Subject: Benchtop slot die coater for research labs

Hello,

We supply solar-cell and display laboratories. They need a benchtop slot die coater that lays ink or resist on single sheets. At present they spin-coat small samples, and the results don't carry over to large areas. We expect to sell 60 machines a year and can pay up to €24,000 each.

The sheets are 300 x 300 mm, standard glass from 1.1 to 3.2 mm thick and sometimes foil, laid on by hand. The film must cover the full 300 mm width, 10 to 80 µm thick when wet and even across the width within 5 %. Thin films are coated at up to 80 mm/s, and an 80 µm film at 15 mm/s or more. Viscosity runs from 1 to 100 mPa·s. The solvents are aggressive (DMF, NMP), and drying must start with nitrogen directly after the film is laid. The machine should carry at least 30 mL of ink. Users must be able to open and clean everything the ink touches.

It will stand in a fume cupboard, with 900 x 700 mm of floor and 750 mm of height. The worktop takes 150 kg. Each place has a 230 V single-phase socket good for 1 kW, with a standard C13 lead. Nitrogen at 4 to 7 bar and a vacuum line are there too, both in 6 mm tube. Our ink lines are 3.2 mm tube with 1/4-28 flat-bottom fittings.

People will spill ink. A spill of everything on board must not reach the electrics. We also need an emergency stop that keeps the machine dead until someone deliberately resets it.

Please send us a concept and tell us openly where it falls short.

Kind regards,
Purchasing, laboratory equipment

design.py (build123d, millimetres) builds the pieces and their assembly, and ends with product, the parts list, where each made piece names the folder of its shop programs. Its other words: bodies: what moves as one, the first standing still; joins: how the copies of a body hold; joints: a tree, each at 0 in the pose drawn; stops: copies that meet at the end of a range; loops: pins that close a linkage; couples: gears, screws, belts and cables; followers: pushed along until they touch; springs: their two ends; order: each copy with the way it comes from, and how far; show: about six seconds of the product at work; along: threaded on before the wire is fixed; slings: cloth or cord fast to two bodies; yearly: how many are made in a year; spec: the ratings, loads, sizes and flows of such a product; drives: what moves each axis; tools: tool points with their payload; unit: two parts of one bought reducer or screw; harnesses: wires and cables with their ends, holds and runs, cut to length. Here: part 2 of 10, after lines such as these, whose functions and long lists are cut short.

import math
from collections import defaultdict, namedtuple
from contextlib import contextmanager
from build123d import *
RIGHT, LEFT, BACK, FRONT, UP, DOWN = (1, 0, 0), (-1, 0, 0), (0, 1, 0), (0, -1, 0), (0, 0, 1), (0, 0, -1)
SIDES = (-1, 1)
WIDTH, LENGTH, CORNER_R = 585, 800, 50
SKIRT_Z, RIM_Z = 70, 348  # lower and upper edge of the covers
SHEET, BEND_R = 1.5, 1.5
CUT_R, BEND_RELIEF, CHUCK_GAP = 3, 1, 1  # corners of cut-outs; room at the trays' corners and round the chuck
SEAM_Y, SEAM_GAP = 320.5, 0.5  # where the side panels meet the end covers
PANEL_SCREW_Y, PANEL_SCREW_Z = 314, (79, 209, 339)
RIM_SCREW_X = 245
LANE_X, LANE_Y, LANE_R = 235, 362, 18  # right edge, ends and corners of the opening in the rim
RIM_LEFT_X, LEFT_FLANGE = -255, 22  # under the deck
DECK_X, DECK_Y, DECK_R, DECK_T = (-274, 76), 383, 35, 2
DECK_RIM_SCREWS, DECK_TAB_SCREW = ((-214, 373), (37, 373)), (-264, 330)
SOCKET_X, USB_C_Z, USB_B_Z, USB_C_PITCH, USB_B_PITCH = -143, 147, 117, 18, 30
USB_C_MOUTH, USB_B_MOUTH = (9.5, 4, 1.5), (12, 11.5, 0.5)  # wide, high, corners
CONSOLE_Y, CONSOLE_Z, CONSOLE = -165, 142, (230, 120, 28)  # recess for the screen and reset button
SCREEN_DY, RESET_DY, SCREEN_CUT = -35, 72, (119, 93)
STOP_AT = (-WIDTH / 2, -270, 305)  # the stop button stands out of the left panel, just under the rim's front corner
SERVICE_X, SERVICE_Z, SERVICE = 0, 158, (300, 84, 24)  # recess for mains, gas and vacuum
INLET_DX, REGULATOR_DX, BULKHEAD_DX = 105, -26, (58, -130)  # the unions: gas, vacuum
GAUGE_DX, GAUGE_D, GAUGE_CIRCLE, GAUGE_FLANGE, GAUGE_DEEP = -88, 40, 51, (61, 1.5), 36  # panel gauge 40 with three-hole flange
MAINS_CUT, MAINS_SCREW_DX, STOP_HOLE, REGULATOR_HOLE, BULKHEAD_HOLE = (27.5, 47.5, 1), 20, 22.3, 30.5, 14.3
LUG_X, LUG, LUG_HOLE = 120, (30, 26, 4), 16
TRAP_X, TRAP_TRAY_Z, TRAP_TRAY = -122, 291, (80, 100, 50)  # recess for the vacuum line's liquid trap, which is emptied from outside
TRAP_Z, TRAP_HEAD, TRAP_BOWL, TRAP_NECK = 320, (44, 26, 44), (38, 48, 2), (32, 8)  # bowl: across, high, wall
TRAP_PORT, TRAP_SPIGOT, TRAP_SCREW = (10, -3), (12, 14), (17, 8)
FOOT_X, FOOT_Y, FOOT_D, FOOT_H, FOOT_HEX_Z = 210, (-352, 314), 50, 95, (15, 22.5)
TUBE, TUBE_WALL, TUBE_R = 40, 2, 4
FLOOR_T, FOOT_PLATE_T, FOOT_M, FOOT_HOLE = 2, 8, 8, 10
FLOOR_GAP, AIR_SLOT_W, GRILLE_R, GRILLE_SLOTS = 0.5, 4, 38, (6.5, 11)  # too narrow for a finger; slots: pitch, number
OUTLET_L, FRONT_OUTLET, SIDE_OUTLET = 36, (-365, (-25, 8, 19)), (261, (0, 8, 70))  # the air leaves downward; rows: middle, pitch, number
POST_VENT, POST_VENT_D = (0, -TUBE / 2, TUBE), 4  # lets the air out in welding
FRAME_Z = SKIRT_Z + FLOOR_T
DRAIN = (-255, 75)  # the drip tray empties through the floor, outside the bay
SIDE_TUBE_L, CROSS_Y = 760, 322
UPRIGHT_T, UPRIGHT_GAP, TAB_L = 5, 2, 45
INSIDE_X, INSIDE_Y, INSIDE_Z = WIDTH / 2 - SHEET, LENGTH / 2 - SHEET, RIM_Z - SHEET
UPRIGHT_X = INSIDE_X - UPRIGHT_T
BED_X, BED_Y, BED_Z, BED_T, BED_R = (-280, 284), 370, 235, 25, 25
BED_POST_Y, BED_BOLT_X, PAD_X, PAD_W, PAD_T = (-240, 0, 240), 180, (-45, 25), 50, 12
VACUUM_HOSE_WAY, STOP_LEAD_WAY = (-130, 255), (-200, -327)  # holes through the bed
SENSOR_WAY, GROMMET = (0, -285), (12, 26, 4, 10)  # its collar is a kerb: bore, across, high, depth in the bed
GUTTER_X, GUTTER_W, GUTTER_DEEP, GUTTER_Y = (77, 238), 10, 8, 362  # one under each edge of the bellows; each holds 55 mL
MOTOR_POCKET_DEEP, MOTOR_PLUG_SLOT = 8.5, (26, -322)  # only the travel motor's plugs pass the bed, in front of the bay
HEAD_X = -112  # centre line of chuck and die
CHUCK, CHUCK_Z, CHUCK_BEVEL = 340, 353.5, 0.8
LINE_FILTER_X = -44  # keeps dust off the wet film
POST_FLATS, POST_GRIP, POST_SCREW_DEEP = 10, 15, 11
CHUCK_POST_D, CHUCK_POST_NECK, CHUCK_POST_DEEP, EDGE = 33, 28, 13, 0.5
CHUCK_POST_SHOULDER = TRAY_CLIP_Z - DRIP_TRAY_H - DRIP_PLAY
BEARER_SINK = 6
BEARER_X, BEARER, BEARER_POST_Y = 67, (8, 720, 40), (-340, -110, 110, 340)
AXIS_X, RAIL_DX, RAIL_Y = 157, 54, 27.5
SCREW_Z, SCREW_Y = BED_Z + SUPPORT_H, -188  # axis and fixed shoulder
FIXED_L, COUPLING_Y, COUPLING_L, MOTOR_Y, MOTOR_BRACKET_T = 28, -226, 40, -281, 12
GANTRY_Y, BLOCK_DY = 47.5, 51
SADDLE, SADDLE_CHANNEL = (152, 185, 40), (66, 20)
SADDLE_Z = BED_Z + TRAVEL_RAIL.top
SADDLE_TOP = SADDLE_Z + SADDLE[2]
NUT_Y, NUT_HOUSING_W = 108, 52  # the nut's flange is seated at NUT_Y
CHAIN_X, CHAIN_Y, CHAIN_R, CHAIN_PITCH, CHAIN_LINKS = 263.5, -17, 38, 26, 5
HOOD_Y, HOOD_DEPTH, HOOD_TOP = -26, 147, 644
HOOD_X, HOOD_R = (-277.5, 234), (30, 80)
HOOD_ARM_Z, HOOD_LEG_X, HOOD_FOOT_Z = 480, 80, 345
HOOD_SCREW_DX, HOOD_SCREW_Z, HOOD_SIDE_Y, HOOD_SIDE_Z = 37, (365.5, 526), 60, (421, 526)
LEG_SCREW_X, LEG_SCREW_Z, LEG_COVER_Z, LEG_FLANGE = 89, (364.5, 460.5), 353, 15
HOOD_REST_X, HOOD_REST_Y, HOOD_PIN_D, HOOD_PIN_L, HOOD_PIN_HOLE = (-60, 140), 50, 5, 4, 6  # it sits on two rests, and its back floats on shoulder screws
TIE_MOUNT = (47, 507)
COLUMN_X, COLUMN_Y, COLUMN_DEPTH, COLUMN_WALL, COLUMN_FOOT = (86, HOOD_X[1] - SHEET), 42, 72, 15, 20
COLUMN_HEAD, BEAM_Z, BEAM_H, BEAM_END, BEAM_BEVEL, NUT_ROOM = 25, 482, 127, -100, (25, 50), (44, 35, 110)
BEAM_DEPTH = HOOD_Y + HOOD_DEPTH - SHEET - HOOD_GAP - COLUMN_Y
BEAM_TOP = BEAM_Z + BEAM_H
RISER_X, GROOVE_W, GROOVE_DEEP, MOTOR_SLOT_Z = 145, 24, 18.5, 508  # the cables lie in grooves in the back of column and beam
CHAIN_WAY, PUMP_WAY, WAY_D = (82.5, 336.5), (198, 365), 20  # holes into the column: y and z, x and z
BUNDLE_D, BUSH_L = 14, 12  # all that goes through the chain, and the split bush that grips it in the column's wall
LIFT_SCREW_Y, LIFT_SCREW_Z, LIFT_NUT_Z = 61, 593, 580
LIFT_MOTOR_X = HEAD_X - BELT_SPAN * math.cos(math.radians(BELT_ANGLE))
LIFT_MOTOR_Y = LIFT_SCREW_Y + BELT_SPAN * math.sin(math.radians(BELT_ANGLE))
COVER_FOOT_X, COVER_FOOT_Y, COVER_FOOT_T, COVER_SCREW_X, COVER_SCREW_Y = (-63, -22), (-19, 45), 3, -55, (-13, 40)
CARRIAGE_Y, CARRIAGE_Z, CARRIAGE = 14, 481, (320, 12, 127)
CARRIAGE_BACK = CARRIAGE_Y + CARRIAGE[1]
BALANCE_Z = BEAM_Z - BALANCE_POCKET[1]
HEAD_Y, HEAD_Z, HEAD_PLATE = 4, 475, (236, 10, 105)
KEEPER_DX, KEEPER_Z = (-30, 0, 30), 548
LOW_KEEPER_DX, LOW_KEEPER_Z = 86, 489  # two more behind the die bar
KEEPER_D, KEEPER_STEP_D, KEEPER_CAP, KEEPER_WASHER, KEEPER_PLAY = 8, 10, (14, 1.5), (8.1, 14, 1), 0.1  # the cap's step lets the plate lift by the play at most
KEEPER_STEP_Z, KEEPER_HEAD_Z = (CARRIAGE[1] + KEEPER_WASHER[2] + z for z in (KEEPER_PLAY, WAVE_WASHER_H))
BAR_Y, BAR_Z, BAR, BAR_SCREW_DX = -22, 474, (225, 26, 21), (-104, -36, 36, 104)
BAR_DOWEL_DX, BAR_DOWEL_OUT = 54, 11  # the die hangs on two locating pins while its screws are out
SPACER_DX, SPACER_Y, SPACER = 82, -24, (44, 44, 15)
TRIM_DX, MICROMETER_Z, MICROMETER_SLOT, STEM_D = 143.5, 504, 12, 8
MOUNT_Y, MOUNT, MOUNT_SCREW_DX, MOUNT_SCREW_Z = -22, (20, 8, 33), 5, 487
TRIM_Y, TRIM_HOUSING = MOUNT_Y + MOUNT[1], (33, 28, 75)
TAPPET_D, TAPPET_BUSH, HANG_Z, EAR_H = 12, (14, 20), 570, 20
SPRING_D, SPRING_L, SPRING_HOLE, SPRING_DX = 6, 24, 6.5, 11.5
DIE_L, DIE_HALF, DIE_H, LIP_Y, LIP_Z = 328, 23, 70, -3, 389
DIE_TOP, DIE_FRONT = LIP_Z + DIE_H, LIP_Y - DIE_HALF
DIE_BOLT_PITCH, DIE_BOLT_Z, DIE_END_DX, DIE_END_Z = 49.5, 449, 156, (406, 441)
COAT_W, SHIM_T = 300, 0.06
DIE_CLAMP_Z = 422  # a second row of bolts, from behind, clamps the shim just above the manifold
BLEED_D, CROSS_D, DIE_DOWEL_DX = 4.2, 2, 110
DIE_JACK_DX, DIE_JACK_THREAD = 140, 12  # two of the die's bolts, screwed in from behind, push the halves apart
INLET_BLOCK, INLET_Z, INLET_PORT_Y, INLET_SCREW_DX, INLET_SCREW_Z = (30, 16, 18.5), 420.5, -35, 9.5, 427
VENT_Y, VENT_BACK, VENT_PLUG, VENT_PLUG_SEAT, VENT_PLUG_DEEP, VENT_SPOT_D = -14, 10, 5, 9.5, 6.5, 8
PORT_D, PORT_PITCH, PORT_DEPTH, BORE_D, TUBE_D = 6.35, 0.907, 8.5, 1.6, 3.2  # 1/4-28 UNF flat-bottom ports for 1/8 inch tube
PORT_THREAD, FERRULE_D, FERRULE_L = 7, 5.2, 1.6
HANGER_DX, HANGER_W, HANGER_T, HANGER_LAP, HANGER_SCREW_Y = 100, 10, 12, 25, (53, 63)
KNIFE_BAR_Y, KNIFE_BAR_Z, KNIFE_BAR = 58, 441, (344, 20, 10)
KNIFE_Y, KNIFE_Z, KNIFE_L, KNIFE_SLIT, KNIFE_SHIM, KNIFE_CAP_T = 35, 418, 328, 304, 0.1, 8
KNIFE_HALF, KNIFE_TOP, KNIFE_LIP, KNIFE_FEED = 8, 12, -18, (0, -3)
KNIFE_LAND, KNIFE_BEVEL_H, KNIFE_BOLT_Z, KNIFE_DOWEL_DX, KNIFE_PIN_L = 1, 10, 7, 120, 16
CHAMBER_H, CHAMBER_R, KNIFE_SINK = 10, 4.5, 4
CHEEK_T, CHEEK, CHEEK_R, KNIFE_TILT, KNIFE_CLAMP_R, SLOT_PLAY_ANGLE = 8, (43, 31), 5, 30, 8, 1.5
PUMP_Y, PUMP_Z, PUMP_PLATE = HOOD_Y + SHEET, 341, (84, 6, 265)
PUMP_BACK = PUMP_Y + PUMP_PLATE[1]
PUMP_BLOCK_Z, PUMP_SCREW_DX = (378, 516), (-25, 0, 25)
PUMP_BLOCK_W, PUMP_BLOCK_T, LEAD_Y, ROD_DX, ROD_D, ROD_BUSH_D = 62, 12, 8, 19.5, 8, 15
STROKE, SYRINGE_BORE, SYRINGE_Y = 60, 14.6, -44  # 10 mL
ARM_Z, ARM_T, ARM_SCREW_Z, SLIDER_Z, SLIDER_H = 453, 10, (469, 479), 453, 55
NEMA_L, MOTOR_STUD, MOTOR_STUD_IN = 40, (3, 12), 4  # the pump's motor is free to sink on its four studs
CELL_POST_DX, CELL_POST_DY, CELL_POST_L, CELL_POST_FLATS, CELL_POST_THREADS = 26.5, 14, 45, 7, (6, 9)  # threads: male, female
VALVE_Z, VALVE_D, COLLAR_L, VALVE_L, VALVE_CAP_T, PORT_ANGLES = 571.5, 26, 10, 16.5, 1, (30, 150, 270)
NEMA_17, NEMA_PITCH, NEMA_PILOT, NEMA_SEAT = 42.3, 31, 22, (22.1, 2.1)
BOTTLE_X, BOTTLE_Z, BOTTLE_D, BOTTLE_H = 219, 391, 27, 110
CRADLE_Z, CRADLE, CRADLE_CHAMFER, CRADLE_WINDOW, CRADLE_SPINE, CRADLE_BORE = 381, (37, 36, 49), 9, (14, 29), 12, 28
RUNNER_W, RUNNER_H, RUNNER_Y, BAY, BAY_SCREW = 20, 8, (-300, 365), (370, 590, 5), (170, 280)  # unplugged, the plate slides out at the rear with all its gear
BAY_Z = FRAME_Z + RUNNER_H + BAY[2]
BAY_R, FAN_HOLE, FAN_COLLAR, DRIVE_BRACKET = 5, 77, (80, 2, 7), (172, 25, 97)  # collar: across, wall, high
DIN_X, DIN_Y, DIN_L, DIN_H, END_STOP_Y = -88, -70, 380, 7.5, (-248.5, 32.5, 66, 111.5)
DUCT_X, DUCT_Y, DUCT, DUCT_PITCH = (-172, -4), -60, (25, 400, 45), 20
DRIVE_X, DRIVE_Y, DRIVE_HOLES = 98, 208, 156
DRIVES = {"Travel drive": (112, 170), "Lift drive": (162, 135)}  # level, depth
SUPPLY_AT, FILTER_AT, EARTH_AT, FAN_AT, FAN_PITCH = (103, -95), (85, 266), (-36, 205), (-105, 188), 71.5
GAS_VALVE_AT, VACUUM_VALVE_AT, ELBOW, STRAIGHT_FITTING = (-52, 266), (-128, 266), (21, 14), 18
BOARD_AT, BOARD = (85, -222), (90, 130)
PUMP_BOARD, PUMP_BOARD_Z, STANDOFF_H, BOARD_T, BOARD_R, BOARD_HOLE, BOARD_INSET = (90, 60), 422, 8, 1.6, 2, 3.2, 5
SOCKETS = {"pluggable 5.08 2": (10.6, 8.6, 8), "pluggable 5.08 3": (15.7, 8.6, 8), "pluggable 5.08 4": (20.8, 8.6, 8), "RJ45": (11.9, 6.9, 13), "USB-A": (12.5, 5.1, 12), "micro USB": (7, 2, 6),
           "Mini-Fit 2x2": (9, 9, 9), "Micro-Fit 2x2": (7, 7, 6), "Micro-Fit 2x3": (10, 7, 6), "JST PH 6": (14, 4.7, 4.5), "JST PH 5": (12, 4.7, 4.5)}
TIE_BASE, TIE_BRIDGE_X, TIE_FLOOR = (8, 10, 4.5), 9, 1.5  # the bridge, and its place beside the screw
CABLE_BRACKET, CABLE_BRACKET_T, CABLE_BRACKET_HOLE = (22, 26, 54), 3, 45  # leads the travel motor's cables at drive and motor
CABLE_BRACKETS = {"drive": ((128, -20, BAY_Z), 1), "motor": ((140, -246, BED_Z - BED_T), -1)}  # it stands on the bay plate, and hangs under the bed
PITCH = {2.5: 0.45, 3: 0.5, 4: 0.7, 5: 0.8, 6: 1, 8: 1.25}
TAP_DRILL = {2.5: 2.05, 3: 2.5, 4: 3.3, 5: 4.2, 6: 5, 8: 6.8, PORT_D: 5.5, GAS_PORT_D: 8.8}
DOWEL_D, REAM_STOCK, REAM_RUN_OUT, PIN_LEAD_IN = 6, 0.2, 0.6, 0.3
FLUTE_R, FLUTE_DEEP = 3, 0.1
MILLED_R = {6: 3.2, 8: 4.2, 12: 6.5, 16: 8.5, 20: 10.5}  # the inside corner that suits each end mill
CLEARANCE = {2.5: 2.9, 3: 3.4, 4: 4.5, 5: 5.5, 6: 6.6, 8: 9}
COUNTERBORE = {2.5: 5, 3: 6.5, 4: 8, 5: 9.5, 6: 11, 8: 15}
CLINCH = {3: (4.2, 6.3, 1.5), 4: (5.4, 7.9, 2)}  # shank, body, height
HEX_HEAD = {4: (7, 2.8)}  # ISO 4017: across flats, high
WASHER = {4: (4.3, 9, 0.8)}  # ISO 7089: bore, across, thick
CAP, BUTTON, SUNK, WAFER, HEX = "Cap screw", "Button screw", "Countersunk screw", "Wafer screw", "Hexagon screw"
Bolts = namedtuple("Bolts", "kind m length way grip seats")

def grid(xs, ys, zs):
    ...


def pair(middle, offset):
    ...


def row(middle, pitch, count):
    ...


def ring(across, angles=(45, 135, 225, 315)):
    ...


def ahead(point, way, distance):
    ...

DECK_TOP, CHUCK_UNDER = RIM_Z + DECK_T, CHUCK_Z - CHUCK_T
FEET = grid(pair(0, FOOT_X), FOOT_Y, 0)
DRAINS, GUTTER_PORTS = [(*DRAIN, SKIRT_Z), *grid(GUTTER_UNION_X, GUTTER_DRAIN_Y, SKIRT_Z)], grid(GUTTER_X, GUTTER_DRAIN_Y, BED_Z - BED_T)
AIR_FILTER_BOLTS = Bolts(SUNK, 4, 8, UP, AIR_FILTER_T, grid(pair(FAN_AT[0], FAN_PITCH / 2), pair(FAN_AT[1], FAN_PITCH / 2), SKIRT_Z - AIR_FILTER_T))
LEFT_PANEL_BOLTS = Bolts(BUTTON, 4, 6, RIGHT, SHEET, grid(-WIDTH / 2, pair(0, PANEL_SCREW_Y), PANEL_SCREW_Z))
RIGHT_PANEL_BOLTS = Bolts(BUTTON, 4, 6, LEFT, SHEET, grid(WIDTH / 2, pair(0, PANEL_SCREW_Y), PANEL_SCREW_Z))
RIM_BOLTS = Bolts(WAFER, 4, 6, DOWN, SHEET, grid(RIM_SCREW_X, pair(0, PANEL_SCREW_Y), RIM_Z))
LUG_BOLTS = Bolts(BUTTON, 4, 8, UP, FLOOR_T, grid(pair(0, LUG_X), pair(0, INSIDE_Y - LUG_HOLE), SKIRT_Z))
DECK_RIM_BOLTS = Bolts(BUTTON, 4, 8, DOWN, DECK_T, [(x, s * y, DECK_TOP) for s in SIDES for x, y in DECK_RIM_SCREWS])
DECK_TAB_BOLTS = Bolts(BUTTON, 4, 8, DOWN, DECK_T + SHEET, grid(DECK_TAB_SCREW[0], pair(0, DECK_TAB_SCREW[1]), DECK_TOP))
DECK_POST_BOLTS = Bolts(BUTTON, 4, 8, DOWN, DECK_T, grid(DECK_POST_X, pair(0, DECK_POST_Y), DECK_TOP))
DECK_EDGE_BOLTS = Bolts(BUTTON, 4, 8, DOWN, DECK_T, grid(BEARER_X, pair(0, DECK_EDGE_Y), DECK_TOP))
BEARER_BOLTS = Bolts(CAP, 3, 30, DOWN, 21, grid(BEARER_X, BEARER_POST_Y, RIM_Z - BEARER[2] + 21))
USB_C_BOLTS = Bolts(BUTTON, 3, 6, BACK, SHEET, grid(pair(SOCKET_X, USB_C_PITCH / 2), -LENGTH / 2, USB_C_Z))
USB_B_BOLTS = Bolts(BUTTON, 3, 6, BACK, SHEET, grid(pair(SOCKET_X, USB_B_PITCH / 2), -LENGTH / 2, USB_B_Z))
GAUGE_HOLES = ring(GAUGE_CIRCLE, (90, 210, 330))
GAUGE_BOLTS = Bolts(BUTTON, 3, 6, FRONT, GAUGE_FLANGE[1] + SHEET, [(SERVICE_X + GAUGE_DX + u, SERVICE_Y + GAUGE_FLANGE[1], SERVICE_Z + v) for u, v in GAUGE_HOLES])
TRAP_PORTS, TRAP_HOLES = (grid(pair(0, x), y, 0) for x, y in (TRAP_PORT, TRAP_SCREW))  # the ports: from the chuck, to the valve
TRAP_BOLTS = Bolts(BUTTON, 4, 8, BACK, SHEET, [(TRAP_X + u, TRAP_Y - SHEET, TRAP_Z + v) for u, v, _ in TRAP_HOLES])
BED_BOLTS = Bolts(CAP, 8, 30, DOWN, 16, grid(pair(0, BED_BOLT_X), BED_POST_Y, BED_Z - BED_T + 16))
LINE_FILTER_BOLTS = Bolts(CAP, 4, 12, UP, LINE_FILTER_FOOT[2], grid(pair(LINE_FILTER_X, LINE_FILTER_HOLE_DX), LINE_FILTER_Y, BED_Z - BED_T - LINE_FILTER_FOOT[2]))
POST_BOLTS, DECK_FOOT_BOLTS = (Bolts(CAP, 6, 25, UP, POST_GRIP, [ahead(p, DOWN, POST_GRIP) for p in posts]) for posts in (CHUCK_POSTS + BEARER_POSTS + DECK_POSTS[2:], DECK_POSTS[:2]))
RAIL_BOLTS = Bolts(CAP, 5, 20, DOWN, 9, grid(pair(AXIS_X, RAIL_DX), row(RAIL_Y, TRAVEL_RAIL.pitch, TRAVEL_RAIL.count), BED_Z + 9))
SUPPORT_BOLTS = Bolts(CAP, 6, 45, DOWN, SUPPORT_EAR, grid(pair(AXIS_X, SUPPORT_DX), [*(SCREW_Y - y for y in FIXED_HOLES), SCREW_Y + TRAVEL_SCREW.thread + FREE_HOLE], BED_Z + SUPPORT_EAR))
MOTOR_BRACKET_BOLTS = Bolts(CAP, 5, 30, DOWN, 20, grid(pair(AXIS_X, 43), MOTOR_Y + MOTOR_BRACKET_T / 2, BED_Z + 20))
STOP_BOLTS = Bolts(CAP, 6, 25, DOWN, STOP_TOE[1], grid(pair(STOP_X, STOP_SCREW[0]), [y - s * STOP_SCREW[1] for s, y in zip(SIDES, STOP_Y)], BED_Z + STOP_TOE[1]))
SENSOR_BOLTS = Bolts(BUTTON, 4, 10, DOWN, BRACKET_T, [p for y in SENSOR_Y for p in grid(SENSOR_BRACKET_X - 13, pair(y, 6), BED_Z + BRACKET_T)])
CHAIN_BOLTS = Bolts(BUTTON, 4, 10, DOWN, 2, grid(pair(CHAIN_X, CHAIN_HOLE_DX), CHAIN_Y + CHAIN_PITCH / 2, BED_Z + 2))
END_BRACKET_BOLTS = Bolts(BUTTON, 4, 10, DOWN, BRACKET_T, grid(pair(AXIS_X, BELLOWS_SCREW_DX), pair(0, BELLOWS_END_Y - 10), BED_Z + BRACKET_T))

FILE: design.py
BELT_COVER_BOLTS = Bolts(CAP, 4, 12, DOWN, COVER_FOOT_T, grid(HEAD_X + COVER_SCREW_X, [LIFT_SCREW_Y + y for y in COVER_SCREW_Y], BEAM_TOP + COVER_FOOT_T))

TRIM_X = pair(HEAD_X, TRIM_DX)
TRIM_BOLTS = Bolts(CAP, 4, 30, BACK, 23, [p for x in TRIM_X for p in grid(pair(x, 11.5), CARRIAGE_Y - 23, (493, 529))])
MOUNT_BOLTS = Bolts(CAP, 3, 10, BACK, 4.5, [p for x in TRIM_X for p in grid(pair(x, MOUNT_SCREW_DX), TRIM_Y - 4.5, MOUNT_SCREW_Z)])
SPRING_FEET = [grid(pair(x, SPRING_DX), HEAD_Y + HEAD_PLATE[1] / 2, HEAD_Z + HEAD_PLATE[2] - EAR_H - SPRING_L) for x in TRIM_X]
KEEPER_FEET = grid([HEAD_X + x for x in KEEPER_DX], CARRIAGE_Y, KEEPER_Z) + grid(pair(HEAD_X, LOW_KEEPER_DX), CARRIAGE_Y, LOW_KEEPER_Z)
KEEPERS = Bolts(CAP, 5, 12, BACK, 4.5, [ahead(p, FRONT, 4.5) for p in KEEPER_FEET])
KEEPER_CAP_H = KEEPER_HEAD_Z + KEEPER_CAP[1] - KEEPER_STEP_Z
KEEPER_CAP_BOLTS = Bolts(BUTTON, 5, 8, FRONT, KEEPER_CAP_H, [ahead(p, BACK, KEEPER_STEP_Z + KEEPER_CAP_H) for p in KEEPER_FEET])
BAR_BOLTS = Bolts(CAP, 6, 25, BACK, 16, grid([HEAD_X + x for x in BAR_SCREW_DX], HEAD_Y - 16, BAR_Z + BAR[2] / 2))
BAR_DOWELS = grid(pair(HEAD_X, BAR_DOWEL_DX), HEAD_Y, BAR_Z + BAR[2] / 2)
SPACER_UP_BOLTS = Bolts(CAP, 5, 16, UP, 9, [p for x in pair(HEAD_X, SPACER_DX) for p in grid(pair(x, 10), BAR_Y + BAR[1] / 2, BAR_Z - 9)])
SPACER_DOWN_BOLTS = Bolts(CAP, 5, 16, DOWN, 9, [p for x in pair(HEAD_X, SPACER_DX) for p in grid(pair(x, 16), LIP_Y + 13, DIE_TOP + 9)])
DIE_BOLTS = Bolts(CAP, 6, 30, BACK, 16, grid(row(HEAD_X, DIE_BOLT_PITCH, 6), LIP_Y - 16, DIE_BOLT_Z) + grid(pair(HEAD_X, DIE_END_DX), LIP_Y - 16, DIE_END_Z))
DIE_CLAMP_BOLTS = Bolts(CAP, 6, 30, FRONT, 16 + SHIM_T, grid(row(HEAD_X, DIE_BOLT_PITCH, 6), LIP_Y + SHIM_T + 16, DIE_CLAMP_Z))
DIE_DOWELS, DIE_JACKS = (grid(pair(HEAD_X, x), LIP_Y, DIE_BOLT_Z) for x in (DIE_DOWEL_DX, DIE_JACK_DX))
INLET_BOLTS = Bolts(CAP, 4, 16, BACK, 11, grid(pair(HEAD_X, INLET_SCREW_DX), DIE_FRONT - 11, INLET_SCREW_Z))
VENT_BOLTS = Bolts(CAP, 3, 14, DOWN, 9, grid(pair(HEAD_X, 11), VENT_Y - 1, DIE_TOP + 9))

HANGER_BOLTS = Bolts(CAP, 4, 16, BACK, 7, grid(pair(HEAD_X, HANGER_DX), CARRIAGE_BACK - 7, (CARRIAGE_Z + 7, CARRIAGE_Z + 19)))
KNIFE_BAR_BOLTS = Bolts(CAP, 4, 16, DOWN, 8, grid(pair(HEAD_X, HANGER_DX), HANGER_SCREW_Y, KNIFE_BAR_Z + KNIFE_BAR[2] + 8))
CHEEK_BOLTS = Bolts(CAP, 4, 16, DOWN, KNIFE_BAR[2], grid(pair(HEAD_X, (KNIFE_L + CHEEK_T) / 2), HANGER_SCREW_Y, KNIFE_BAR_Z + KNIFE_BAR[2]))
KNIFE_BACK = KNIFE_Y + KNIFE_HALF + KNIFE_SHIM + KNIFE_CAP_T
KNIFE_BOLTS = Bolts(CAP, 4, 12, FRONT, KNIFE_CAP_T - KNIFE_SINK + KNIFE_SHIM,
                    grid(row(HEAD_X, 40, 8), KNIFE_BACK - KNIFE_SINK, KNIFE_Z + KNIFE_BOLT_Z) + grid(pair(HEAD_X, (KNIFE_L + KNIFE_SLIT) / 4), KNIFE_BACK - KNIFE_SINK, KNIFE_Z - 6))
KNIFE_DOWELS = grid(pair(HEAD_X, KNIFE_DOWEL_DX), KNIFE_Y + KNIFE_HALF, KNIFE_Z + KNIFE_BOLT_Z)  # keep the two lips level
KNIFE_CLAMP_BOLTS = [Bolts(HEX, 4, 16, (-s, 0, 0), CHEEK_T + WASHER[4][2], [(HEAD_X + s * (KNIFE_L / 2 + CHEEK_T + WASHER[4][2]), KNIFE_Y, KNIFE_Z + KNIFE_CLAMP_R)]) for s in SIDES]  # a spanner reaches them from behind

PUMP_PLATE_BOLTS = Bolts(CAP, 3, 8, BACK, 2.8, grid([AXIS_X + x for x in PUMP_SCREW_DX], PUMP_BACK - 2.8, PUMP_BLOCK_Z))
PUMP_BOLTS = Bolts(CAP, 5, 25, FRONT, COLUMN_WALL, grid(pair(AXIS_X, 8), COLUMN_Y + COLUMN_WALL, PUMP_BLOCK_Z))
PUMP_UNDER = PUMP_BLOCK_Z[0] - PUMP_BLOCK_T / 2
MOTOR_STUDS, CELL_POSTS = (grid(pair(AXIS_X, x), pair(LEAD_Y, y), PUMP_UNDER) for x, y in ((NEMA_PITCH / 2, NEMA_PITCH / 2), (CELL_POST_DX, CELL_POST_DY)))
CELL_BOLTS = Bolts(CAP, 4, 12, UP, 6, [ahead(p, DOWN, CELL_POST_L + 6) for p in CELL_POSTS])
LEAD_NUT_BOLTS = Bolts(CAP, 3, 10, UP, 3.5, [(AXIS_X + u, LEAD_Y + v, SLIDER_Z - 3.5) for u, v in ring(16)])
ARM_BOLTS = Bolts(SUNK, 3, 12, BACK, 5, grid(AXIS_X, HOOD_Y, ARM_SCREW_Z))
VALVE_MOTOR_BOLTS = Bolts(CAP, 3, 6, BACK, 2.5, [(AXIS_X + s * NEMA_PITCH / 2, PUMP_BACK - 2.5, VALVE_Z - s * NEMA_PITCH / 2) for s in SIDES])
VALVE_BOLTS = Bolts(CAP, 2.5, 25, BACK, 21.6, [(AXIS_X + u, PUMP_Y - 21.6, VALVE_Z + v) for u, v in ring(18, (90, 210, 330))])
CRADLE_BOLTS = Bolts(BUTTON, 3, 6, FRONT, SHEET, grid(pair(BOTTLE_X - 3, 8), PUMP_Y, CRADLE_Z + 5) + grid(BOTTLE_X - 13, PUMP_Y, CRADLE_Z + 42))
PUMP_BOARD_BOLTS = Bolts(CAP, 3, 16, FRONT, STANDOFF_H + BOARD_T, grid(pair(AXIS_X, PUMP_BOARD[0] / 2 - BOARD_INSET), COLUMN_Y + COLUMN_WALL + STANDOFF_H + BOARD_T, pair(PUMP_BOARD_Z, PUMP_BOARD[1] / 2 - BOARD_INSET)))

HOOD_FRONT_BOLTS = Bolts(BUTTON, 4, 8, BACK, SHEET, grid(pair(AXIS_X, HOOD_SCREW_DX), HOOD_Y, HOOD_SCREW_Z))
HOOD_SIDE_BOLTS = Bolts(BUTTON, 4, 10, LEFT, SHEET, grid(HOOD_X[1], HOOD_SIDE_Y, HOOD_SIDE_Z))
HOOD_BACK_BOLTS = Bolts(CAP, 4, 12, FRONT, HOOD_PIN_L, grid((-160, 40), COLUMN_Y + BEAM_DEPTH + HOOD_PIN_L, (BEAM_Z + 7.5, BEAM_TOP - 7.5)))
HOOD_REST_Z = HOOD_TOP - SHEET - HEX_HEAD[4][1]
HOOD_RESTS = Bolts(HEX, 4, 40, DOWN, HOOD_REST_Z - BEAM_TOP, grid(HOOD_REST_X, HOOD_REST_Y, HOOD_REST_Z))
LEG_BOLTS = [Bolts(BUTTON, 3, 6, (0, -s, 0), SHEET, grid(LEG_SCREW_X, GANTRY_Y + s * HOOD_DEPTH / 2, LEG_SCREW_Z)) for s in SIDES]
TIE_MOUNT_BOLTS = Bolts(BUTTON, 3, 6, BACK, SHEET, [(TIE_MOUNT[0], HOOD_Y, TIE_MOUNT[1])])

BAY_BOLTS = Bolts(BUTTON, 5, 12, DOWN, BAY[2], grid(pair(0, BAY_SCREW[0]), pair(0, BAY_SCREW[1]), BAY_Z))
DIN_BOLTS = Bolts(BUTTON, 4, 6, DOWN, 1, grid(DIN_X, row(DIN_Y, 170, 3), BAY_Z + 1))
DUCT_BOLTS = Bolts(BUTTON, 4, 6, DOWN, 1.5, grid(DUCT_X, row(DUCT_Y, 180, 3), BAY_Z + 1.5))
DRIVE_BRACKET_BOLTS = Bolts(BUTTON, 4, 8, DOWN, 3, grid(row(DRIVE_X, 55, 3), DRIVE_Y - 15, BAY_Z + 3))
DRIVE_BOLTS = Bolts(BUTTON, 4, 8, BACK, 3, grid(pair(DRIVE_X, DRIVE_HOLES / 2), DRIVE_Y - 3, [z for z, _ in DRIVES.values()]))
SUPPLY_BOLTS = Bolts(BUTTON, 3, 8, UP, BAY[2], grid(pair(SUPPLY_AT[0], 39), SUPPLY_AT[1], BAY_Z - BAY[2]))
FILTER_BOLTS = Bolts(BUTTON, 4, 6, DOWN, 1, grid(pair(FILTER_AT[0], 37.5), FILTER_AT[1], BAY_Z + 1))
BOARD_BOLTS = Bolts(CAP, 3, 14, DOWN, STANDOFF_H + BOARD_T, grid(pair(BOARD_AT[0], BOARD[0] / 2 - BOARD_INSET), pair(BOARD_AT[1], BOARD[1] / 2 - BOARD_INSET), BAY_Z + STANDOFF_H + BOARD_T))
AIR_VALVE_BOLTS = Bolts(CAP, 3, 25, DOWN, 22, [p for x, y in (GAS_VALVE_AT, VACUUM_VALVE_AT) for p in grid(pair(x, 17.5), y + 9, BAY_Z + 22)])
EARTH_BOLTS = Bolts(BUTTON, 4, 12, DOWN, 7, grid(EARTH_AT[0], pair(EARTH_AT[1], 28), BAY_Z + 7))
FAN_BOLTS = Bolts(CAP, 4, 30, DOWN, 25, grid(pair(FAN_AT[0], FAN_PITCH / 2), pair(FAN_AT[1], FAN_PITCH / 2), BAY_Z + 25))
CABLE_BRACKET_BOLTS = {name: Bolts(BUTTON, 4, 8, (0, 0, -s), CABLE_BRACKET_T, grid(x + 15 * s, pair(y, 6), z + CABLE_BRACKET_T * s)) for name, ((x, y, z), s) in CABLE_BRACKETS.items()}

# A screwed base for a cable tie: the piece and the point that it stands on, its upward way, and the way and diameter of the bundle.
Tie = namedtuple("Tie", "host foot out along d")
BED_UNDER, GROOVE_Y, GROOVE_Z = BED_Z - BED_T, COLUMN_Y + BEAM_DEPTH - GROOVE_DEEP, BEAM_Z + BEAM_H / 2
TIES = {
    "filter tie": Tie("Bay plate", (DUCT_X[1], 228, BAY_Z), UP, FRONT, 6.5),
    "link tie": Tie("Bay plate", (DIN_X, -280, BAY_Z), UP, LEFT, 5),
    "drive tie": Tie("Bed", (140, -115, BED_UNDER), DOWN, FRONT, 10),
    "drive stay": Tie("drive bracket", ahead(CABLE_BRACKETS["drive"][0], UP, CABLE_BRACKET_HOLE), LEFT, (0, -0.6, 0.8), 10),
    "motor stay": Tie("motor bracket", ahead(CABLE_BRACKETS["motor"][0], DOWN, CABLE_BRACKET_HOLE), RIGHT, FRONT, 10),
    "lift tie": Tie("Bed", (124, 0, BED_UNDER), DOWN, (0.6, -0.8, 0), 9),
    "stop tie": Tie("Bed", (STOP_LEAD_WAY[0], STOP_LEAD_WAY[1] + 57, BED_Z), UP, BACK, 5),
    "USB tie": Tie("Bed", (-150, -280, BED_UNDER), DOWN, BACK, 7),
    "gas tie 1": Tie("Bed", (LINE_FILTER_X, 0, BED_UNDER), DOWN, FRONT, 6),
    "gas tie 2": Tie("Bed", (60, -55, BED_UNDER), DOWN, RIGHT, 6),
    "chain tie": Tie("Bed", (195, -55, BED_UNDER), DOWN, RIGHT, BUNDLE_D),
    **{f"sensor tie {k}": Tie("Bed", (0, y, BED_Z), UP, FRONT, 6.5) for k, y in enumerate(row(0, -210, 3), 1)},
    "foot tie": Tie("Column", (182, CHAIN_WAY[0], SADDLE_TOP + COLUMN_FOOT), UP, RIGHT, BUNDLE_D),
    "wall tie": Tie("Column", (COLUMN_X[0] + COLUMN_WALL, 100, 378), RIGHT, UP, BUNDLE_D),
    "riser tie": Tie("Column", (RISER_X, GROOVE_Y, BEAM_Z - 10), BACK, DOWN, 13),
    "pump tie": Tie("Column", (205, COLUMN_Y, 420), FRONT, DOWN, 6.5),
    "valve tie": Tie("Beam", (205, COLUMN_Y, 505), FRONT, DOWN, 6.5),
    **{f"beam tie {k}": Tie("Beam", (x, GROOVE_Y, GROOVE_Z), BACK, LEFT, d) for k, (x, d) in enumerate(((100, 13), (4, 11), (HEAD_X, 10)), 1)},
}


def tie_bolts(host):
    return [Bolts(BUTTON, 4, 8, ahead((0, 0, 0), t.out, -1), TIE_FLOOR, [ahead(t.foot, t.out, TIE_FLOOR)]) for t in TIES.values() if t.host == host]


# ---------------------------------------------------------------- where the pieces' own origins lie in the machine
FLOOR_AT, RIM_AT, DECK_AT, BED_AT, BAY_AT = (0, 0, SKIRT_Z), (0, 0, INSIDE_Z), (0, 0, RIM_Z), (0, 0, BED_Z), (0, 0, BAY_Z)
LEFT_PANEL_AT, RIGHT_PANEL_AT = (-WIDTH / 2, 0, SKIRT_Z), (WIDTH / 2, 0, SKIRT_Z)
CHUCK_AT, DRIP_TRAY_AT, BEARER_AT = (HEAD_X, 0, CHUCK_UNDER), (HEAD_X, 0, BED_Z + CHUCK_POST_SHOULDER), (BEARER_X, 0, RIM_Z)
SADDLE_AT, NUT_AT, MOTOR_AT = (AXIS_X, GANTRY_Y, SADDLE_Z), (AXIS_X, NUT_Y, SCREW_Z), (AXIS_X, MOTOR_Y, SCREW_Z)
CHAIN_ARM_AT = (AXIS_X + SADDLE[0] / 2, CHAIN_Y + CHAIN_PITCH / 2, SADDLE_TOP)
COLUMN_AT, BEAM_AT, GUARD_AT = (AXIS_X, COLUMN_Y, SADDLE_TOP), (HEAD_X, COLUMN_Y, BEAM_Z), (HEAD_X + BEAM_END, COLUMN_Y, BEAM_Z - SHEET)
LIFT_NUT_AT, LIFT_SUPPORT_AT, LIFT_MOTOR_AT = (HEAD_X, LIFT_SCREW_Y, LIFT_NUT_Z), (HEAD_X, LIFT_SCREW_Y, BEAM_TOP), (LIFT_MOTOR_X, LIFT_MOTOR_Y, BEAM_TOP)
BALANCE_AT, BALANCE_SEAT_AT = grid(HEAD_X, LIFT_SCREW_Y, (BALANCE_Z, BEAM_Z))
CARRIAGE_AT, HEAD_AT, BAR_AT = (HEAD_X, CARRIAGE_Y, CARRIAGE_Z), (HEAD_X, HEAD_Y, HEAD_Z), (HEAD_X, BAR_Y, BAR_Z)
DIE_AT, DIE_REAR_AT = (HEAD_X, LIP_Y, LIP_Z), (HEAD_X, LIP_Y + SHIM_T, LIP_Z)
INLET_AT, VENT_AT = (HEAD_X, DIE_FRONT, INLET_Z), (HEAD_X, VENT_Y, DIE_TOP)
KNIFE_BAR_AT, KNIFE_AT = (HEAD_X, KNIFE_BAR_Y, KNIFE_BAR_Z), (HEAD_X, KNIFE_Y, KNIFE_Z)
KNIFE_SHIM_AT, KNIFE_CAP_AT = ahead(KNIFE_AT, BACK, KNIFE_HALF), ahead(KNIFE_AT, BACK, KNIFE_HALF + KNIFE_SHIM)
PUMP_AT, SLIDER_AT, ARM_AT = (AXIS_X, PUMP_Y, PUMP_Z), (AXIS_X, LEAD_Y, SLIDER_Z), (AXIS_X, HOOD_Y, ARM_Z)
PUMP_FOOT_AT, PUMP_TOP_AT = grid(AXIS_X, LEAD_Y, PUMP_BLOCK_Z)
CELL_AT, CELL_PLATE_AT = grid(AXIS_X, LEAD_Y, (PUMP_UNDER - NEMA_L, PUMP_UNDER - CELL_POST_L))
COLLAR_AT, VALVE_AT, CRADLE_AT = (AXIS_X, PUMP_Y, VALVE_Z), (AXIS_X, SYRINGE_Y, VALVE_Z), (BOTTLE_X, SYRINGE_Y, CRADLE_Z)
HOOD_AT, HOOD_BACK_AT = (0, HOOD_Y, HOOD_ARM_Z), (0, HOOD_Y + HOOD_DEPTH - SHEET, HOOD_ARM_Z)
LEG_COVER_AT, DRIVE_BRACKET_AT = (HOOD_LEG_X, GANTRY_Y, LEG_COVER_Z), (DRIVE_X, DRIVE_Y, BAY_Z)


# ================================================================ features, used inside BuildPart
CUT = Mode.SUBTRACT
STANDING = (Align.CENTER, Align.CENTER, Align.MIN)
ORIGIN = (0, 0, 0)


def facing(point, way=UP, x_dir=None):
    """The place at point whose z runs along way."""
    return Plane(origin=point, z_dir=way, x_dir=x_dir or (BACK if abs(way[0]) > 0.001 and abs(way[1]) < 0.001 else RIGHT if abs(way[0]) < 0.001 else UP)).location


def local(points, origin):
    return [ahead(p, origin, -1) for p in points]


def span(size):
    return size if isinstance(size, (tuple, list)) else (-size / 2, size / 2)


def block(x, y, z, mode=Mode.ADD):
    """A box; each size is a pair of limits, or a length about the origin."""
    limits = [sorted(span(v)) for v in (x, y, z)]
    with Locations(tuple(a for a, _ in limits)):
        Box(*(b - a for a, b in limits), align=Align.MIN, mode=mode)


def rounds(points, way, d, length, mode=Mode.ADD):
    with Locations(*[facing(p, way) for p in points]):
        Cylinder(d / 2, length, align=STANDING, mode=mode)


def drill(points, way, d, depth):
    rounds(points, way, d, depth, CUT)


def tap(points, way, m, depth):
    """Tapped holes, with the core drilled two pitches deeper."""
    drill(points, way, m, depth)
    drill(points, way, TAP_DRILL[m], depth + 2 * PITCH[m])


def lead_in(points, way, d, size):
    with Locations(*[facing(p, way) for p in points]):
        Cone(d / 2 + size, d / 2, size, align=STANDING, mode=CUT)


def ream(points, way, d, depth):
    """Holes of H7 with a lead-in; the drill goes a little deeper than the reamer."""
    drill(points, way, d, depth)
    drill(points, way, d - REAM_STOCK, depth + REAM_RUN_OUT)
    lead_in(points, way, d, PIN_LEAD_IN if d < 10 else EDGE)


def liquid_port(floor, out):
    """1/4-28 UNF; the ferrule seals on its flat floor."""
    drill([floor], out, TAP_DRILL[PORT_D], PORT_DEPTH)
    drill([ahead(floor, out, PORT_DEPTH - PORT_THREAD)], out, PORT_D, PORT_DEPTH)


def socket_mouth(place, kind):
    wide, high, deep = SOCKETS[kind]
    with Locations(place):
        Box(wide, high, 2 * deep, mode=CUT)


def thread_mouths(bolts, origin):
    return [ahead(p, bolts.way, bolts.grip) for p in local(bolts.seats, origin)]


def thread_depth(bolts):
    return math.ceil(bolts.length - bolts.grip + 1.5 * PITCH[bolts.m])


def tap_for(bolts, origin, depth=None):
    tap(thread_mouths(bolts, origin), bolts.way, bolts.m, depth or thread_depth(bolts))


def clinch_for(bolts, origin, thick):
    drill(thread_mouths(bolts, origin), bolts.way, CLINCH[bolts.m][0], thick)


def clear_for(bolts, origin, counterbore=0):
    seats = local(bolts.seats, origin)
    drill(seats, bolts.way, CLEARANCE[bolts.m], bolts.grip)
    if counterbore:
        drill([ahead(p, bolts.way, -counterbore) for p in seats], bolts.way, COUNTERBORE[bolts.m], counterbore)
    if bolts.kind == SUNK:
        with Locations(*[facing(p, bolts.way) for p in seats]):
            Cone(1.12 * bolts.m, bolts.m / 2, 0.62 * bolts.m, align=STANDING, mode=CUT)


def outline(corners):
    """A face from corners (u, v) or (u, v, radius)."""
    points, ends = [Vector(c[0], c[1]) for c in corners], []
    for k, (corner, p) in enumerate(zip(corners, points)):
        a, b = (points[k - 1] - p).normalized(), (points[(k + 1) % len(points)] - p).normalized()
        r, half = corner[2] if len(corner) > 2 else 0, math.radians(a.get_angle(b)) / 2
        ends.append((p + a * (r / math.tan(half)), p + (a + b).normalized() * (r / math.sin(half) - r), p + b * (r / math.tan(half))) if r else (p,))
    edges = [Edge.make_three_point_arc(*e) for e in ends if len(e) == 3]
    edges += [Edge.make_line(a[-1], b[0]) for a, b in zip(ends, ends[1:] + ends[:1]) if (a[-1] - b[0]).length > 1e-6]
    return Face(Wire(edges))

def oblong(u, v, r=0):
    (u0, u1), (v0, v1) = sorted(span(u)), sorted(span(v))
    return [(u0, v0, r), (u1, v0, r), (u1, v1, r), (u0, v1, r)]


def mirrored(half):
    return half + [(-c[0], *c[1:]) for c in half[::-1]]


def prism(axis, corners, limits, mode=Mode.ADD):
    """An outline extruded between limits along the axis: corners are (y, z) for X, (x, z) for Y and (x, y) for Z."""
    plane, way = {"X": (Plane.YZ, RIGHT), "Y": (Plane.XZ, BACK), "Z": (Plane.XY, UP)}[axis]
    start, end = sorted(span(limits))
    extrude(Pos(ahead(ORIGIN, way, start)) * (plane * outline(corners)), amount=end - start, dir=way, mode=mode)


def turned(corners, mode=Mode.ADD):
    """An outline of (radius, z) revolved about z."""
    revolve(Plane.XZ * outline(corners), Axis.Z, mode=mode)


def hexagon(flats, limits, mode=Mode.ADD):
    prism("Z", ring(flats / math.cos(math.radians(30)), range(0, 360, 60)), limits, mode)


def knurl(d, limits, count):
    """Straight flutes round the z axis."""
    with Locations((0, 0, min(limits))):
        with PolarLocations(d / 2 + FLUTE_R - FLUTE_DEEP, count):
            Cylinder(FLUTE_R, abs(limits[1] - limits[0]), align=STANDING, mode=CUT)


def bent(path, t):
    """The section of a bent sheet: the metal lies left of the path, whose corners carry their inside radius."""
    points = [Vector(p[0], p[1]) for p in path]
    ways = [(b - a).normalized() for a, b in zip(points, points[1:])]
    near, far = [], []
    for corner, p, a, b in zip(path, points, ways[:1] + ways, ways + ways[-1:]):
        q = p + Vector(-(a + b).Y, (a + b).X) * (t / (1 + a.dot(b)))
        radii = (0, 0) if len(corner) < 3 else (corner[2] + t, corner[2]) if a.cross(b).Z > 0 else (corner[2], corner[2] + t)
        near.append((p.X, p.Y, radii[0]))
        far.append((q.X, q.Y, radii[1]))
    return near + far[::-1]


# ================================================================ frame: one weldment
def square_tube(axis, limits):
    prism(axis, oblong(TUBE, TUBE, TUBE_R), limits)
    prism(axis, oblong(TUBE - 2 * TUBE_WALL, TUBE - 2 * TUBE_WALL, TUBE_R - TUBE_WALL), limits, CUT)


def make_floor_plate():
    with BuildPart() as plate:
        prism("Z", oblong(2 * (INSIDE_X - FLOOR_GAP), 2 * (INSIDE_Y - FLOOR_GAP), CORNER_R - SHEET - FLOOR_GAP), (0, FLOOR_T))
        drill(FEET, UP, FOOT_HOLE, FLOOR_T)
        clear_for(LUG_BOLTS, FLOOR_AT)
        drill(local(DRAINS, FLOOR_AT), UP, BULKHEAD_HOLE, FLOOR_T)
        clinch_for(AIR_FILTER_BOLTS, FLOOR_AT, FLOOR_T)
        with BuildSketch():
            for y in row(0, *GRILLE_SLOTS):  # fan grille
                with Locations((FAN_AT[0], FAN_AT[1] + y)):
                    SlotOverall(round(2 * math.sqrt(GRILLE_R**2 - y**2)), AIR_SLOT_W)
            with Locations(*grid(row(*FRONT_OUTLET[1]), FRONT_OUTLET[0], 0)):
                SlotOverall(OUTLET_L, AIR_SLOT_W, rotation=90)
            with Locations(*grid(SIDE_OUTLET[0], row(*SIDE_OUTLET[1]), 0)):
                SlotOverall(OUTLET_L, AIR_SLOT_W)
        extrude(amount=FLOOR_T, mode=CUT)
    return plate.part


def make_side_tube():
    with BuildPart() as tube:
        square_tube("Y", SIDE_TUBE_L)
        drill(grid(0, FOOT_Y, -TUBE / 2), UP, FOOT_HOLE, TUBE_WALL)
    return tube.part


def make_cross_tube():
    with BuildPart() as tube:
        square_tube("X", 2 * FOOT_X - TUBE)
    return tube.part


def make_outrigger():
    with BuildPart() as tube:
        square_tube("X", UPRIGHT_X - FOOT_X - TUBE / 2)
    return tube.part


def make_bed_post():
    with BuildPart() as tube:
        square_tube("Z", (0, BED_Z - BED_T - PAD_T - FRAME_Z - TUBE))
        drill([POST_VENT], BACK, POST_VENT_D, TUBE_WALL)
    return tube.part


def make_bed_pad():
    with BuildPart() as pad:
        block(PAD_X, PAD_W, (-PAD_T, 0))
        tap([(BED_BOLT_X - FOOT_X, 0, 0)], DOWN, BED_BOLTS.m, PAD_T)
    return pad.part


def make_foot_plate():
    with BuildPart() as plate:
        block(TUBE, TUBE, (-FOOT_PLATE_T, 0))
        tap([ORIGIN], DOWN, FOOT_M, FOOT_PLATE_T)
    return plate.part


# Both are drilled to suit any corner.
UPRIGHT_HOLES = grid(0, pair(0, CROSS_Y - PANEL_SCREW_Y), [z - FRAME_Z for z in PANEL_SCREW_Z])
TAB_HOLES = grid((RIM_SCREW_X - UPRIGHT_X, -DECK_TAB_SCREW[0] - UPRIGHT_X), pair(0, CROSS_Y - PANEL_SCREW_Y), 0)


def make_upright():
    with BuildPart() as bar:
        block((0, UPRIGHT_T), TUBE, (0, INSIDE_Z - UPRIGHT_GAP - FRAME_Z))
        tap(UPRIGHT_HOLES, RIGHT, RIGHT_PANEL_BOLTS.m, UPRIGHT_T)
    return bar.part


def make_rim_tab():
    with BuildPart() as tab:
        block((-TAB_L, 0), TUBE, (-UPRIGHT_T, 0))
        tap(TAB_HOLES, DOWN, RIM_BOLTS.m, UPRIGHT_T)
    return tab.part


def make_tie_bar():
    """Joins the rear feet under the floor, and leaves the bay's way out free."""
    with BuildPart() as bar:
        block(2 * FOOT_X - TUBE, TUBE, (-FOOT_PLATE_T, 0))
    return bar.part


RUNNER_HOLES = grid(0, pair(0, BAY_SCREW[1]), 0)


def make_bay_runner():
    with BuildPart() as bar:
        block(RUNNER_W, RUNNER_Y, (0, RUNNER_H))
        tap(RUNNER_HOLES, UP, BAY_BOLTS.m, RUNNER_H)
    return bar.part


def make_fan_collar():
    across, wall, high = FAN_COLLAR
    return sleeve(across - 2 * wall, across, (0, high))


# ================================================================ cabinet covers
def end_wrap(side):
    """The U of an end cover with its two rolled corners; side -1 is the front."""
    x, y, r = WIDTH / 2, LENGTH / 2, CORNER_R - SHEET
    prism("Z", bent([(side * x, side * SEAM_Y), (side * x, side * y, r), (-side * x, side * y, r), (-side * x, side * SEAM_Y)], SHEET), (0, INSIDE_Z - SKIRT_Z))


def recess_opening(middle, height, size):
    return oblong(pair(middle, size[0] / 2 - SHEET), pair(height - SKIRT_Z, size[1] / 2 - SHEET), CUT_R)


def chuck_opening(middle):
    return oblong(pair(middle, CHUCK / 2 + CHUCK_GAP), CHUCK + 2 * CHUCK_GAP, 2 * CHUCK_GAP)


def make_front_cover():
    with BuildPart() as cover:
        end_wrap(-1)
        for z, (wide, high, r) in ((USB_C_Z, USB_C_MOUTH), (USB_B_Z, USB_B_MOUTH)):
            prism("Y", oblong(pair(SOCKET_X, wide / 2), pair(z - SKIRT_Z, high / 2), r), (-LENGTH / 2, -INSIDE_Y), CUT)
        clear_for(USB_C_BOLTS, FLOOR_AT)
        clear_for(USB_B_BOLTS, FLOOR_AT)
    return cover.part


def make_rear_cover():
    with BuildPart() as cover:
        end_wrap(1)
        prism("Y", recess_opening(SERVICE_X, SERVICE_Z, SERVICE), (INSIDE_Y, LENGTH / 2), CUT)
        prism("Y", recess_opening(TRAP_X, TRAP_TRAY_Z, TRAP_TRAY), (INSIDE_Y, LENGTH / 2), CUT)
    return cover.part


def end_rim(side):
    x, y = WIDTH / 2, LENGTH / 2
    corners = [(x, SEAM_Y, 0), (x, y, CORNER_R), (-x, y, CORNER_R), (-x, SEAM_Y, 0), (RIM_LEFT_X, SEAM_Y, 0), (RIM_LEFT_X, LANE_Y, LANE_R), (LANE_X, LANE_Y, LANE_R), (LANE_X, SEAM_Y, 0)]
    with BuildPart() as rim:
        prism("Z", [(u, side * v, r) for u, v, r in corners], (0, SHEET))
        drill([(u, side * v, 0) for u, v in DECK_RIM_SCREWS], UP, CLINCH[4][0], SHEET)
        clear_for(DECK_TAB_BOLTS, RIM_AT)
    return rim.part


def make_front_rim():
    return end_rim(-1)


def make_rear_rim():
    return end_rim(1)


def make_cover_lug():
    with BuildPart() as lug:
        block(LUG[0], (-LUG[1], 0), (0, LUG[2]))
        tap_for(LUG_BOLTS, (LUG_X, INSIDE_Y, FRAME_Z))
    return lug.part


def make_right_panel():
    high = RIM_Z - SKIRT_Z
    with BuildPart() as panel:
        prism("Y", bent([(0, 0), (0, high, BEND_R), (LANE_X - WIDTH / 2, high)], SHEET), 2 * (SEAM_Y - SEAM_GAP))
        clear_for(RIGHT_PANEL_BOLTS, RIGHT_PANEL_AT)
        clear_for(RIM_BOLTS, RIGHT_PANEL_AT)
    return panel.part


def make_left_panel():
    high = RIM_Z - SKIRT_Z
    with BuildPart() as panel:
        prism("Y", bent([(LEFT_FLANGE, high), (0, high, BEND_R), (0, 0)], SHEET), 2 * (SEAM_Y - SEAM_GAP))
        prism("Z", chuck_opening(HEAD_X + WIDTH / 2), (high - SHEET, high), CUT)
        prism("X", recess_opening(CONSOLE_Y, CONSOLE_Z, CONSOLE), (0, SHEET), CUT)
        drill(local([STOP_AT], LEFT_PANEL_AT), RIGHT, STOP_HOLE, SHEET)  # 22 hole
        clear_for(LEFT_PANEL_BOLTS, LEFT_PANEL_AT)
    return panel.part


def tray(size):
    """A pan with four folded sides; the inside of its floor lies on z = 0."""
    wide, high, deep = size
    for axis, across, along in (("Y", wide, high), ("X", high, wide)):
        path = [(-across / 2, deep - SHEET), (-across / 2, -SHEET, BEND_R), (across / 2, -SHEET, BEND_R), (across / 2, deep - SHEET)]
        prism(axis, bent(path, SHEET), along - 2 * (SHEET + BEND_R + BEND_RELIEF))


def make_console_tray():
    with BuildPart() as pan:
        tray(CONSOLE)
        prism("Z", oblong(pair(-SCREEN_DY, SCREEN_CUT[0] / 2), SCREEN_CUT[1]), (-SHEET, 0), CUT)
        drill([(-RESET_DY, 0, 0)], DOWN, STOP_HOLE, SHEET)  # 22 hole
    return pan.part


def make_service_tray():
    with BuildPart() as pan:
        tray(SERVICE)
        prism("Z", oblong(pair(-INLET_DX, MAINS_CUT[0] / 2), *MAINS_CUT[1:]), (-SHEET, 0), CUT)  # IEC C14 inlet with switch
        drill(grid(pair(-INLET_DX, MAINS_SCREW_DX), 0, 0), DOWN, CLINCH[3][0], SHEET)
        drill([(-REGULATOR_DX, 0, 0)], DOWN, REGULATOR_HOLE, SHEET)
        drill([(-GAUGE_DX, 0, 0)], DOWN, GAUGE_D + 1, SHEET)
        drill([(u - GAUGE_DX, v, 0) for u, v in GAUGE_HOLES], DOWN, CLINCH[GAUGE_BOLTS.m][0], SHEET)
        drill([(-x, 0, 0) for x in BULKHEAD_DX], DOWN, BULKHEAD_HOLE, SHEET)
    return pan.part


def make_trap_tray():
    middle = (0, TRAP_TRAY_Z - TRAP_Z, 0)
    with BuildPart() as pan:
        tray(TRAP_TRAY)
        drill(local(TRAP_PORTS, middle), DOWN, TRAP_SPIGOT[0] + 1, SHEET)
        drill(local(TRAP_HOLES, middle), DOWN, CLEARANCE[TRAP_BOLTS.m], SHEET)
    return pan.part


def make_deck_plate():
    with BuildPart() as deck:
        prism("Z", oblong(DECK_X, 2 * DECK_Y, DECK_R), (0, DECK_T))
        prism("Z", chuck_opening(HEAD_X), (0, DECK_T), CUT)
        for bolts in (DECK_RIM_BOLTS, DECK_TAB_BOLTS, DECK_POST_BOLTS, DECK_EDGE_BOLTS):
            clear_for(bolts, DECK_AT)
    return deck.part


def hex_post(high, m):
    with BuildPart() as post:
        hexagon(POST_FLATS, (0, high))
        tap([ORIGIN], UP, POST_BOLTS.m, thread_depth(POST_BOLTS))
        tap([(0, 0, high)], DOWN, m, POST_SCREW_DEEP)
    return post.part


def make_deck_post():
    return hex_post(RIM_Z - BED_Z, DECK_POST_BOLTS.m)


def make_bearer_post():
    return hex_post(RIM_Z - BEARER[2] - BED_Z, BEARER_BOLTS.m)


def make_deck_bearer():
    with BuildPart() as bar:
        block(BEARER[0], BEARER[1], (-BEARER[2], 0))
        clear_for(BEARER_BOLTS, BEARER_AT)
        drill(grid(0, BEARER_POST_Y, 0), DOWN, BEARER_SINK, BEARER[2] - BEARER_BOLTS.grip)
        tap_for(DECK_EDGE_BOLTS, BEARER_AT)
    return bar.part


# ================================================================ bed and chuck
BED_OUTLINE = oblong(BED_X, 2 * BED_Y, BED_R)
CHAIN_WINDOW_X, CHAIN_WINDOW_Y = pair(CHAIN_X, 16), (CHAIN_Y + CHAIN_PITCH, CHAIN_Y + 115)
BED_WINDOWS = [oblong(pair(AXIS_X, MOTOR_PLUG_SLOT[0] / 2), (-LENGTH / 2, MOTOR_PLUG_SLOT[1]), MILLED_R[16]), oblong(CHAIN_WINDOW_X, CHAIN_WINDOW_Y, MILLED_R[16])]
MOTOR_POCKET = oblong(pair(AXIS_X, 36), (-LENGTH / 2, MOTOR_Y + MOTOR_BRACKET_T + 9), MILLED_R[16])
GUTTERS = [oblong(pair(x, GUTTER_W / 2), 2 * GUTTER_Y, MILLED_R[8]) for x in GUTTER_X]
BED_WAYS = [(*p, 0) for p in (DRAIN, VACUUM_HOSE_WAY, SENSOR_WAY, STOP_LEAD_WAY)]
BED_BORED = (BED_BOLTS, POST_BOLTS, DECK_FOOT_BOLTS)
BED_TAPPED = (RAIL_BOLTS, SUPPORT_BOLTS, MOTOR_BRACKET_BOLTS, STOP_BOLTS, SENSOR_BOLTS, CHAIN_BOLTS, END_BRACKET_BOLTS, LINE_FILTER_BOLTS, CABLE_BRACKET_BOLTS["motor"], *tie_bolts("Bed"))
BED_EARTH, COLUMN_EARTH, EARTH_DEEP = (-110, -CROSS_Y, BED_UNDER), (120, COLUMN_Y + COLUMN_WALL, 360), 10
HOOD_EARTH, TO_HOOD_EARTH = grid(104, (PUMP_Y, COLUMN_Y), 425)  # both lie behind the leg cover
EYE_M, EYES = 8, grid(pair(0, 255), pair(0, 300), 0)  # for lifting eyes
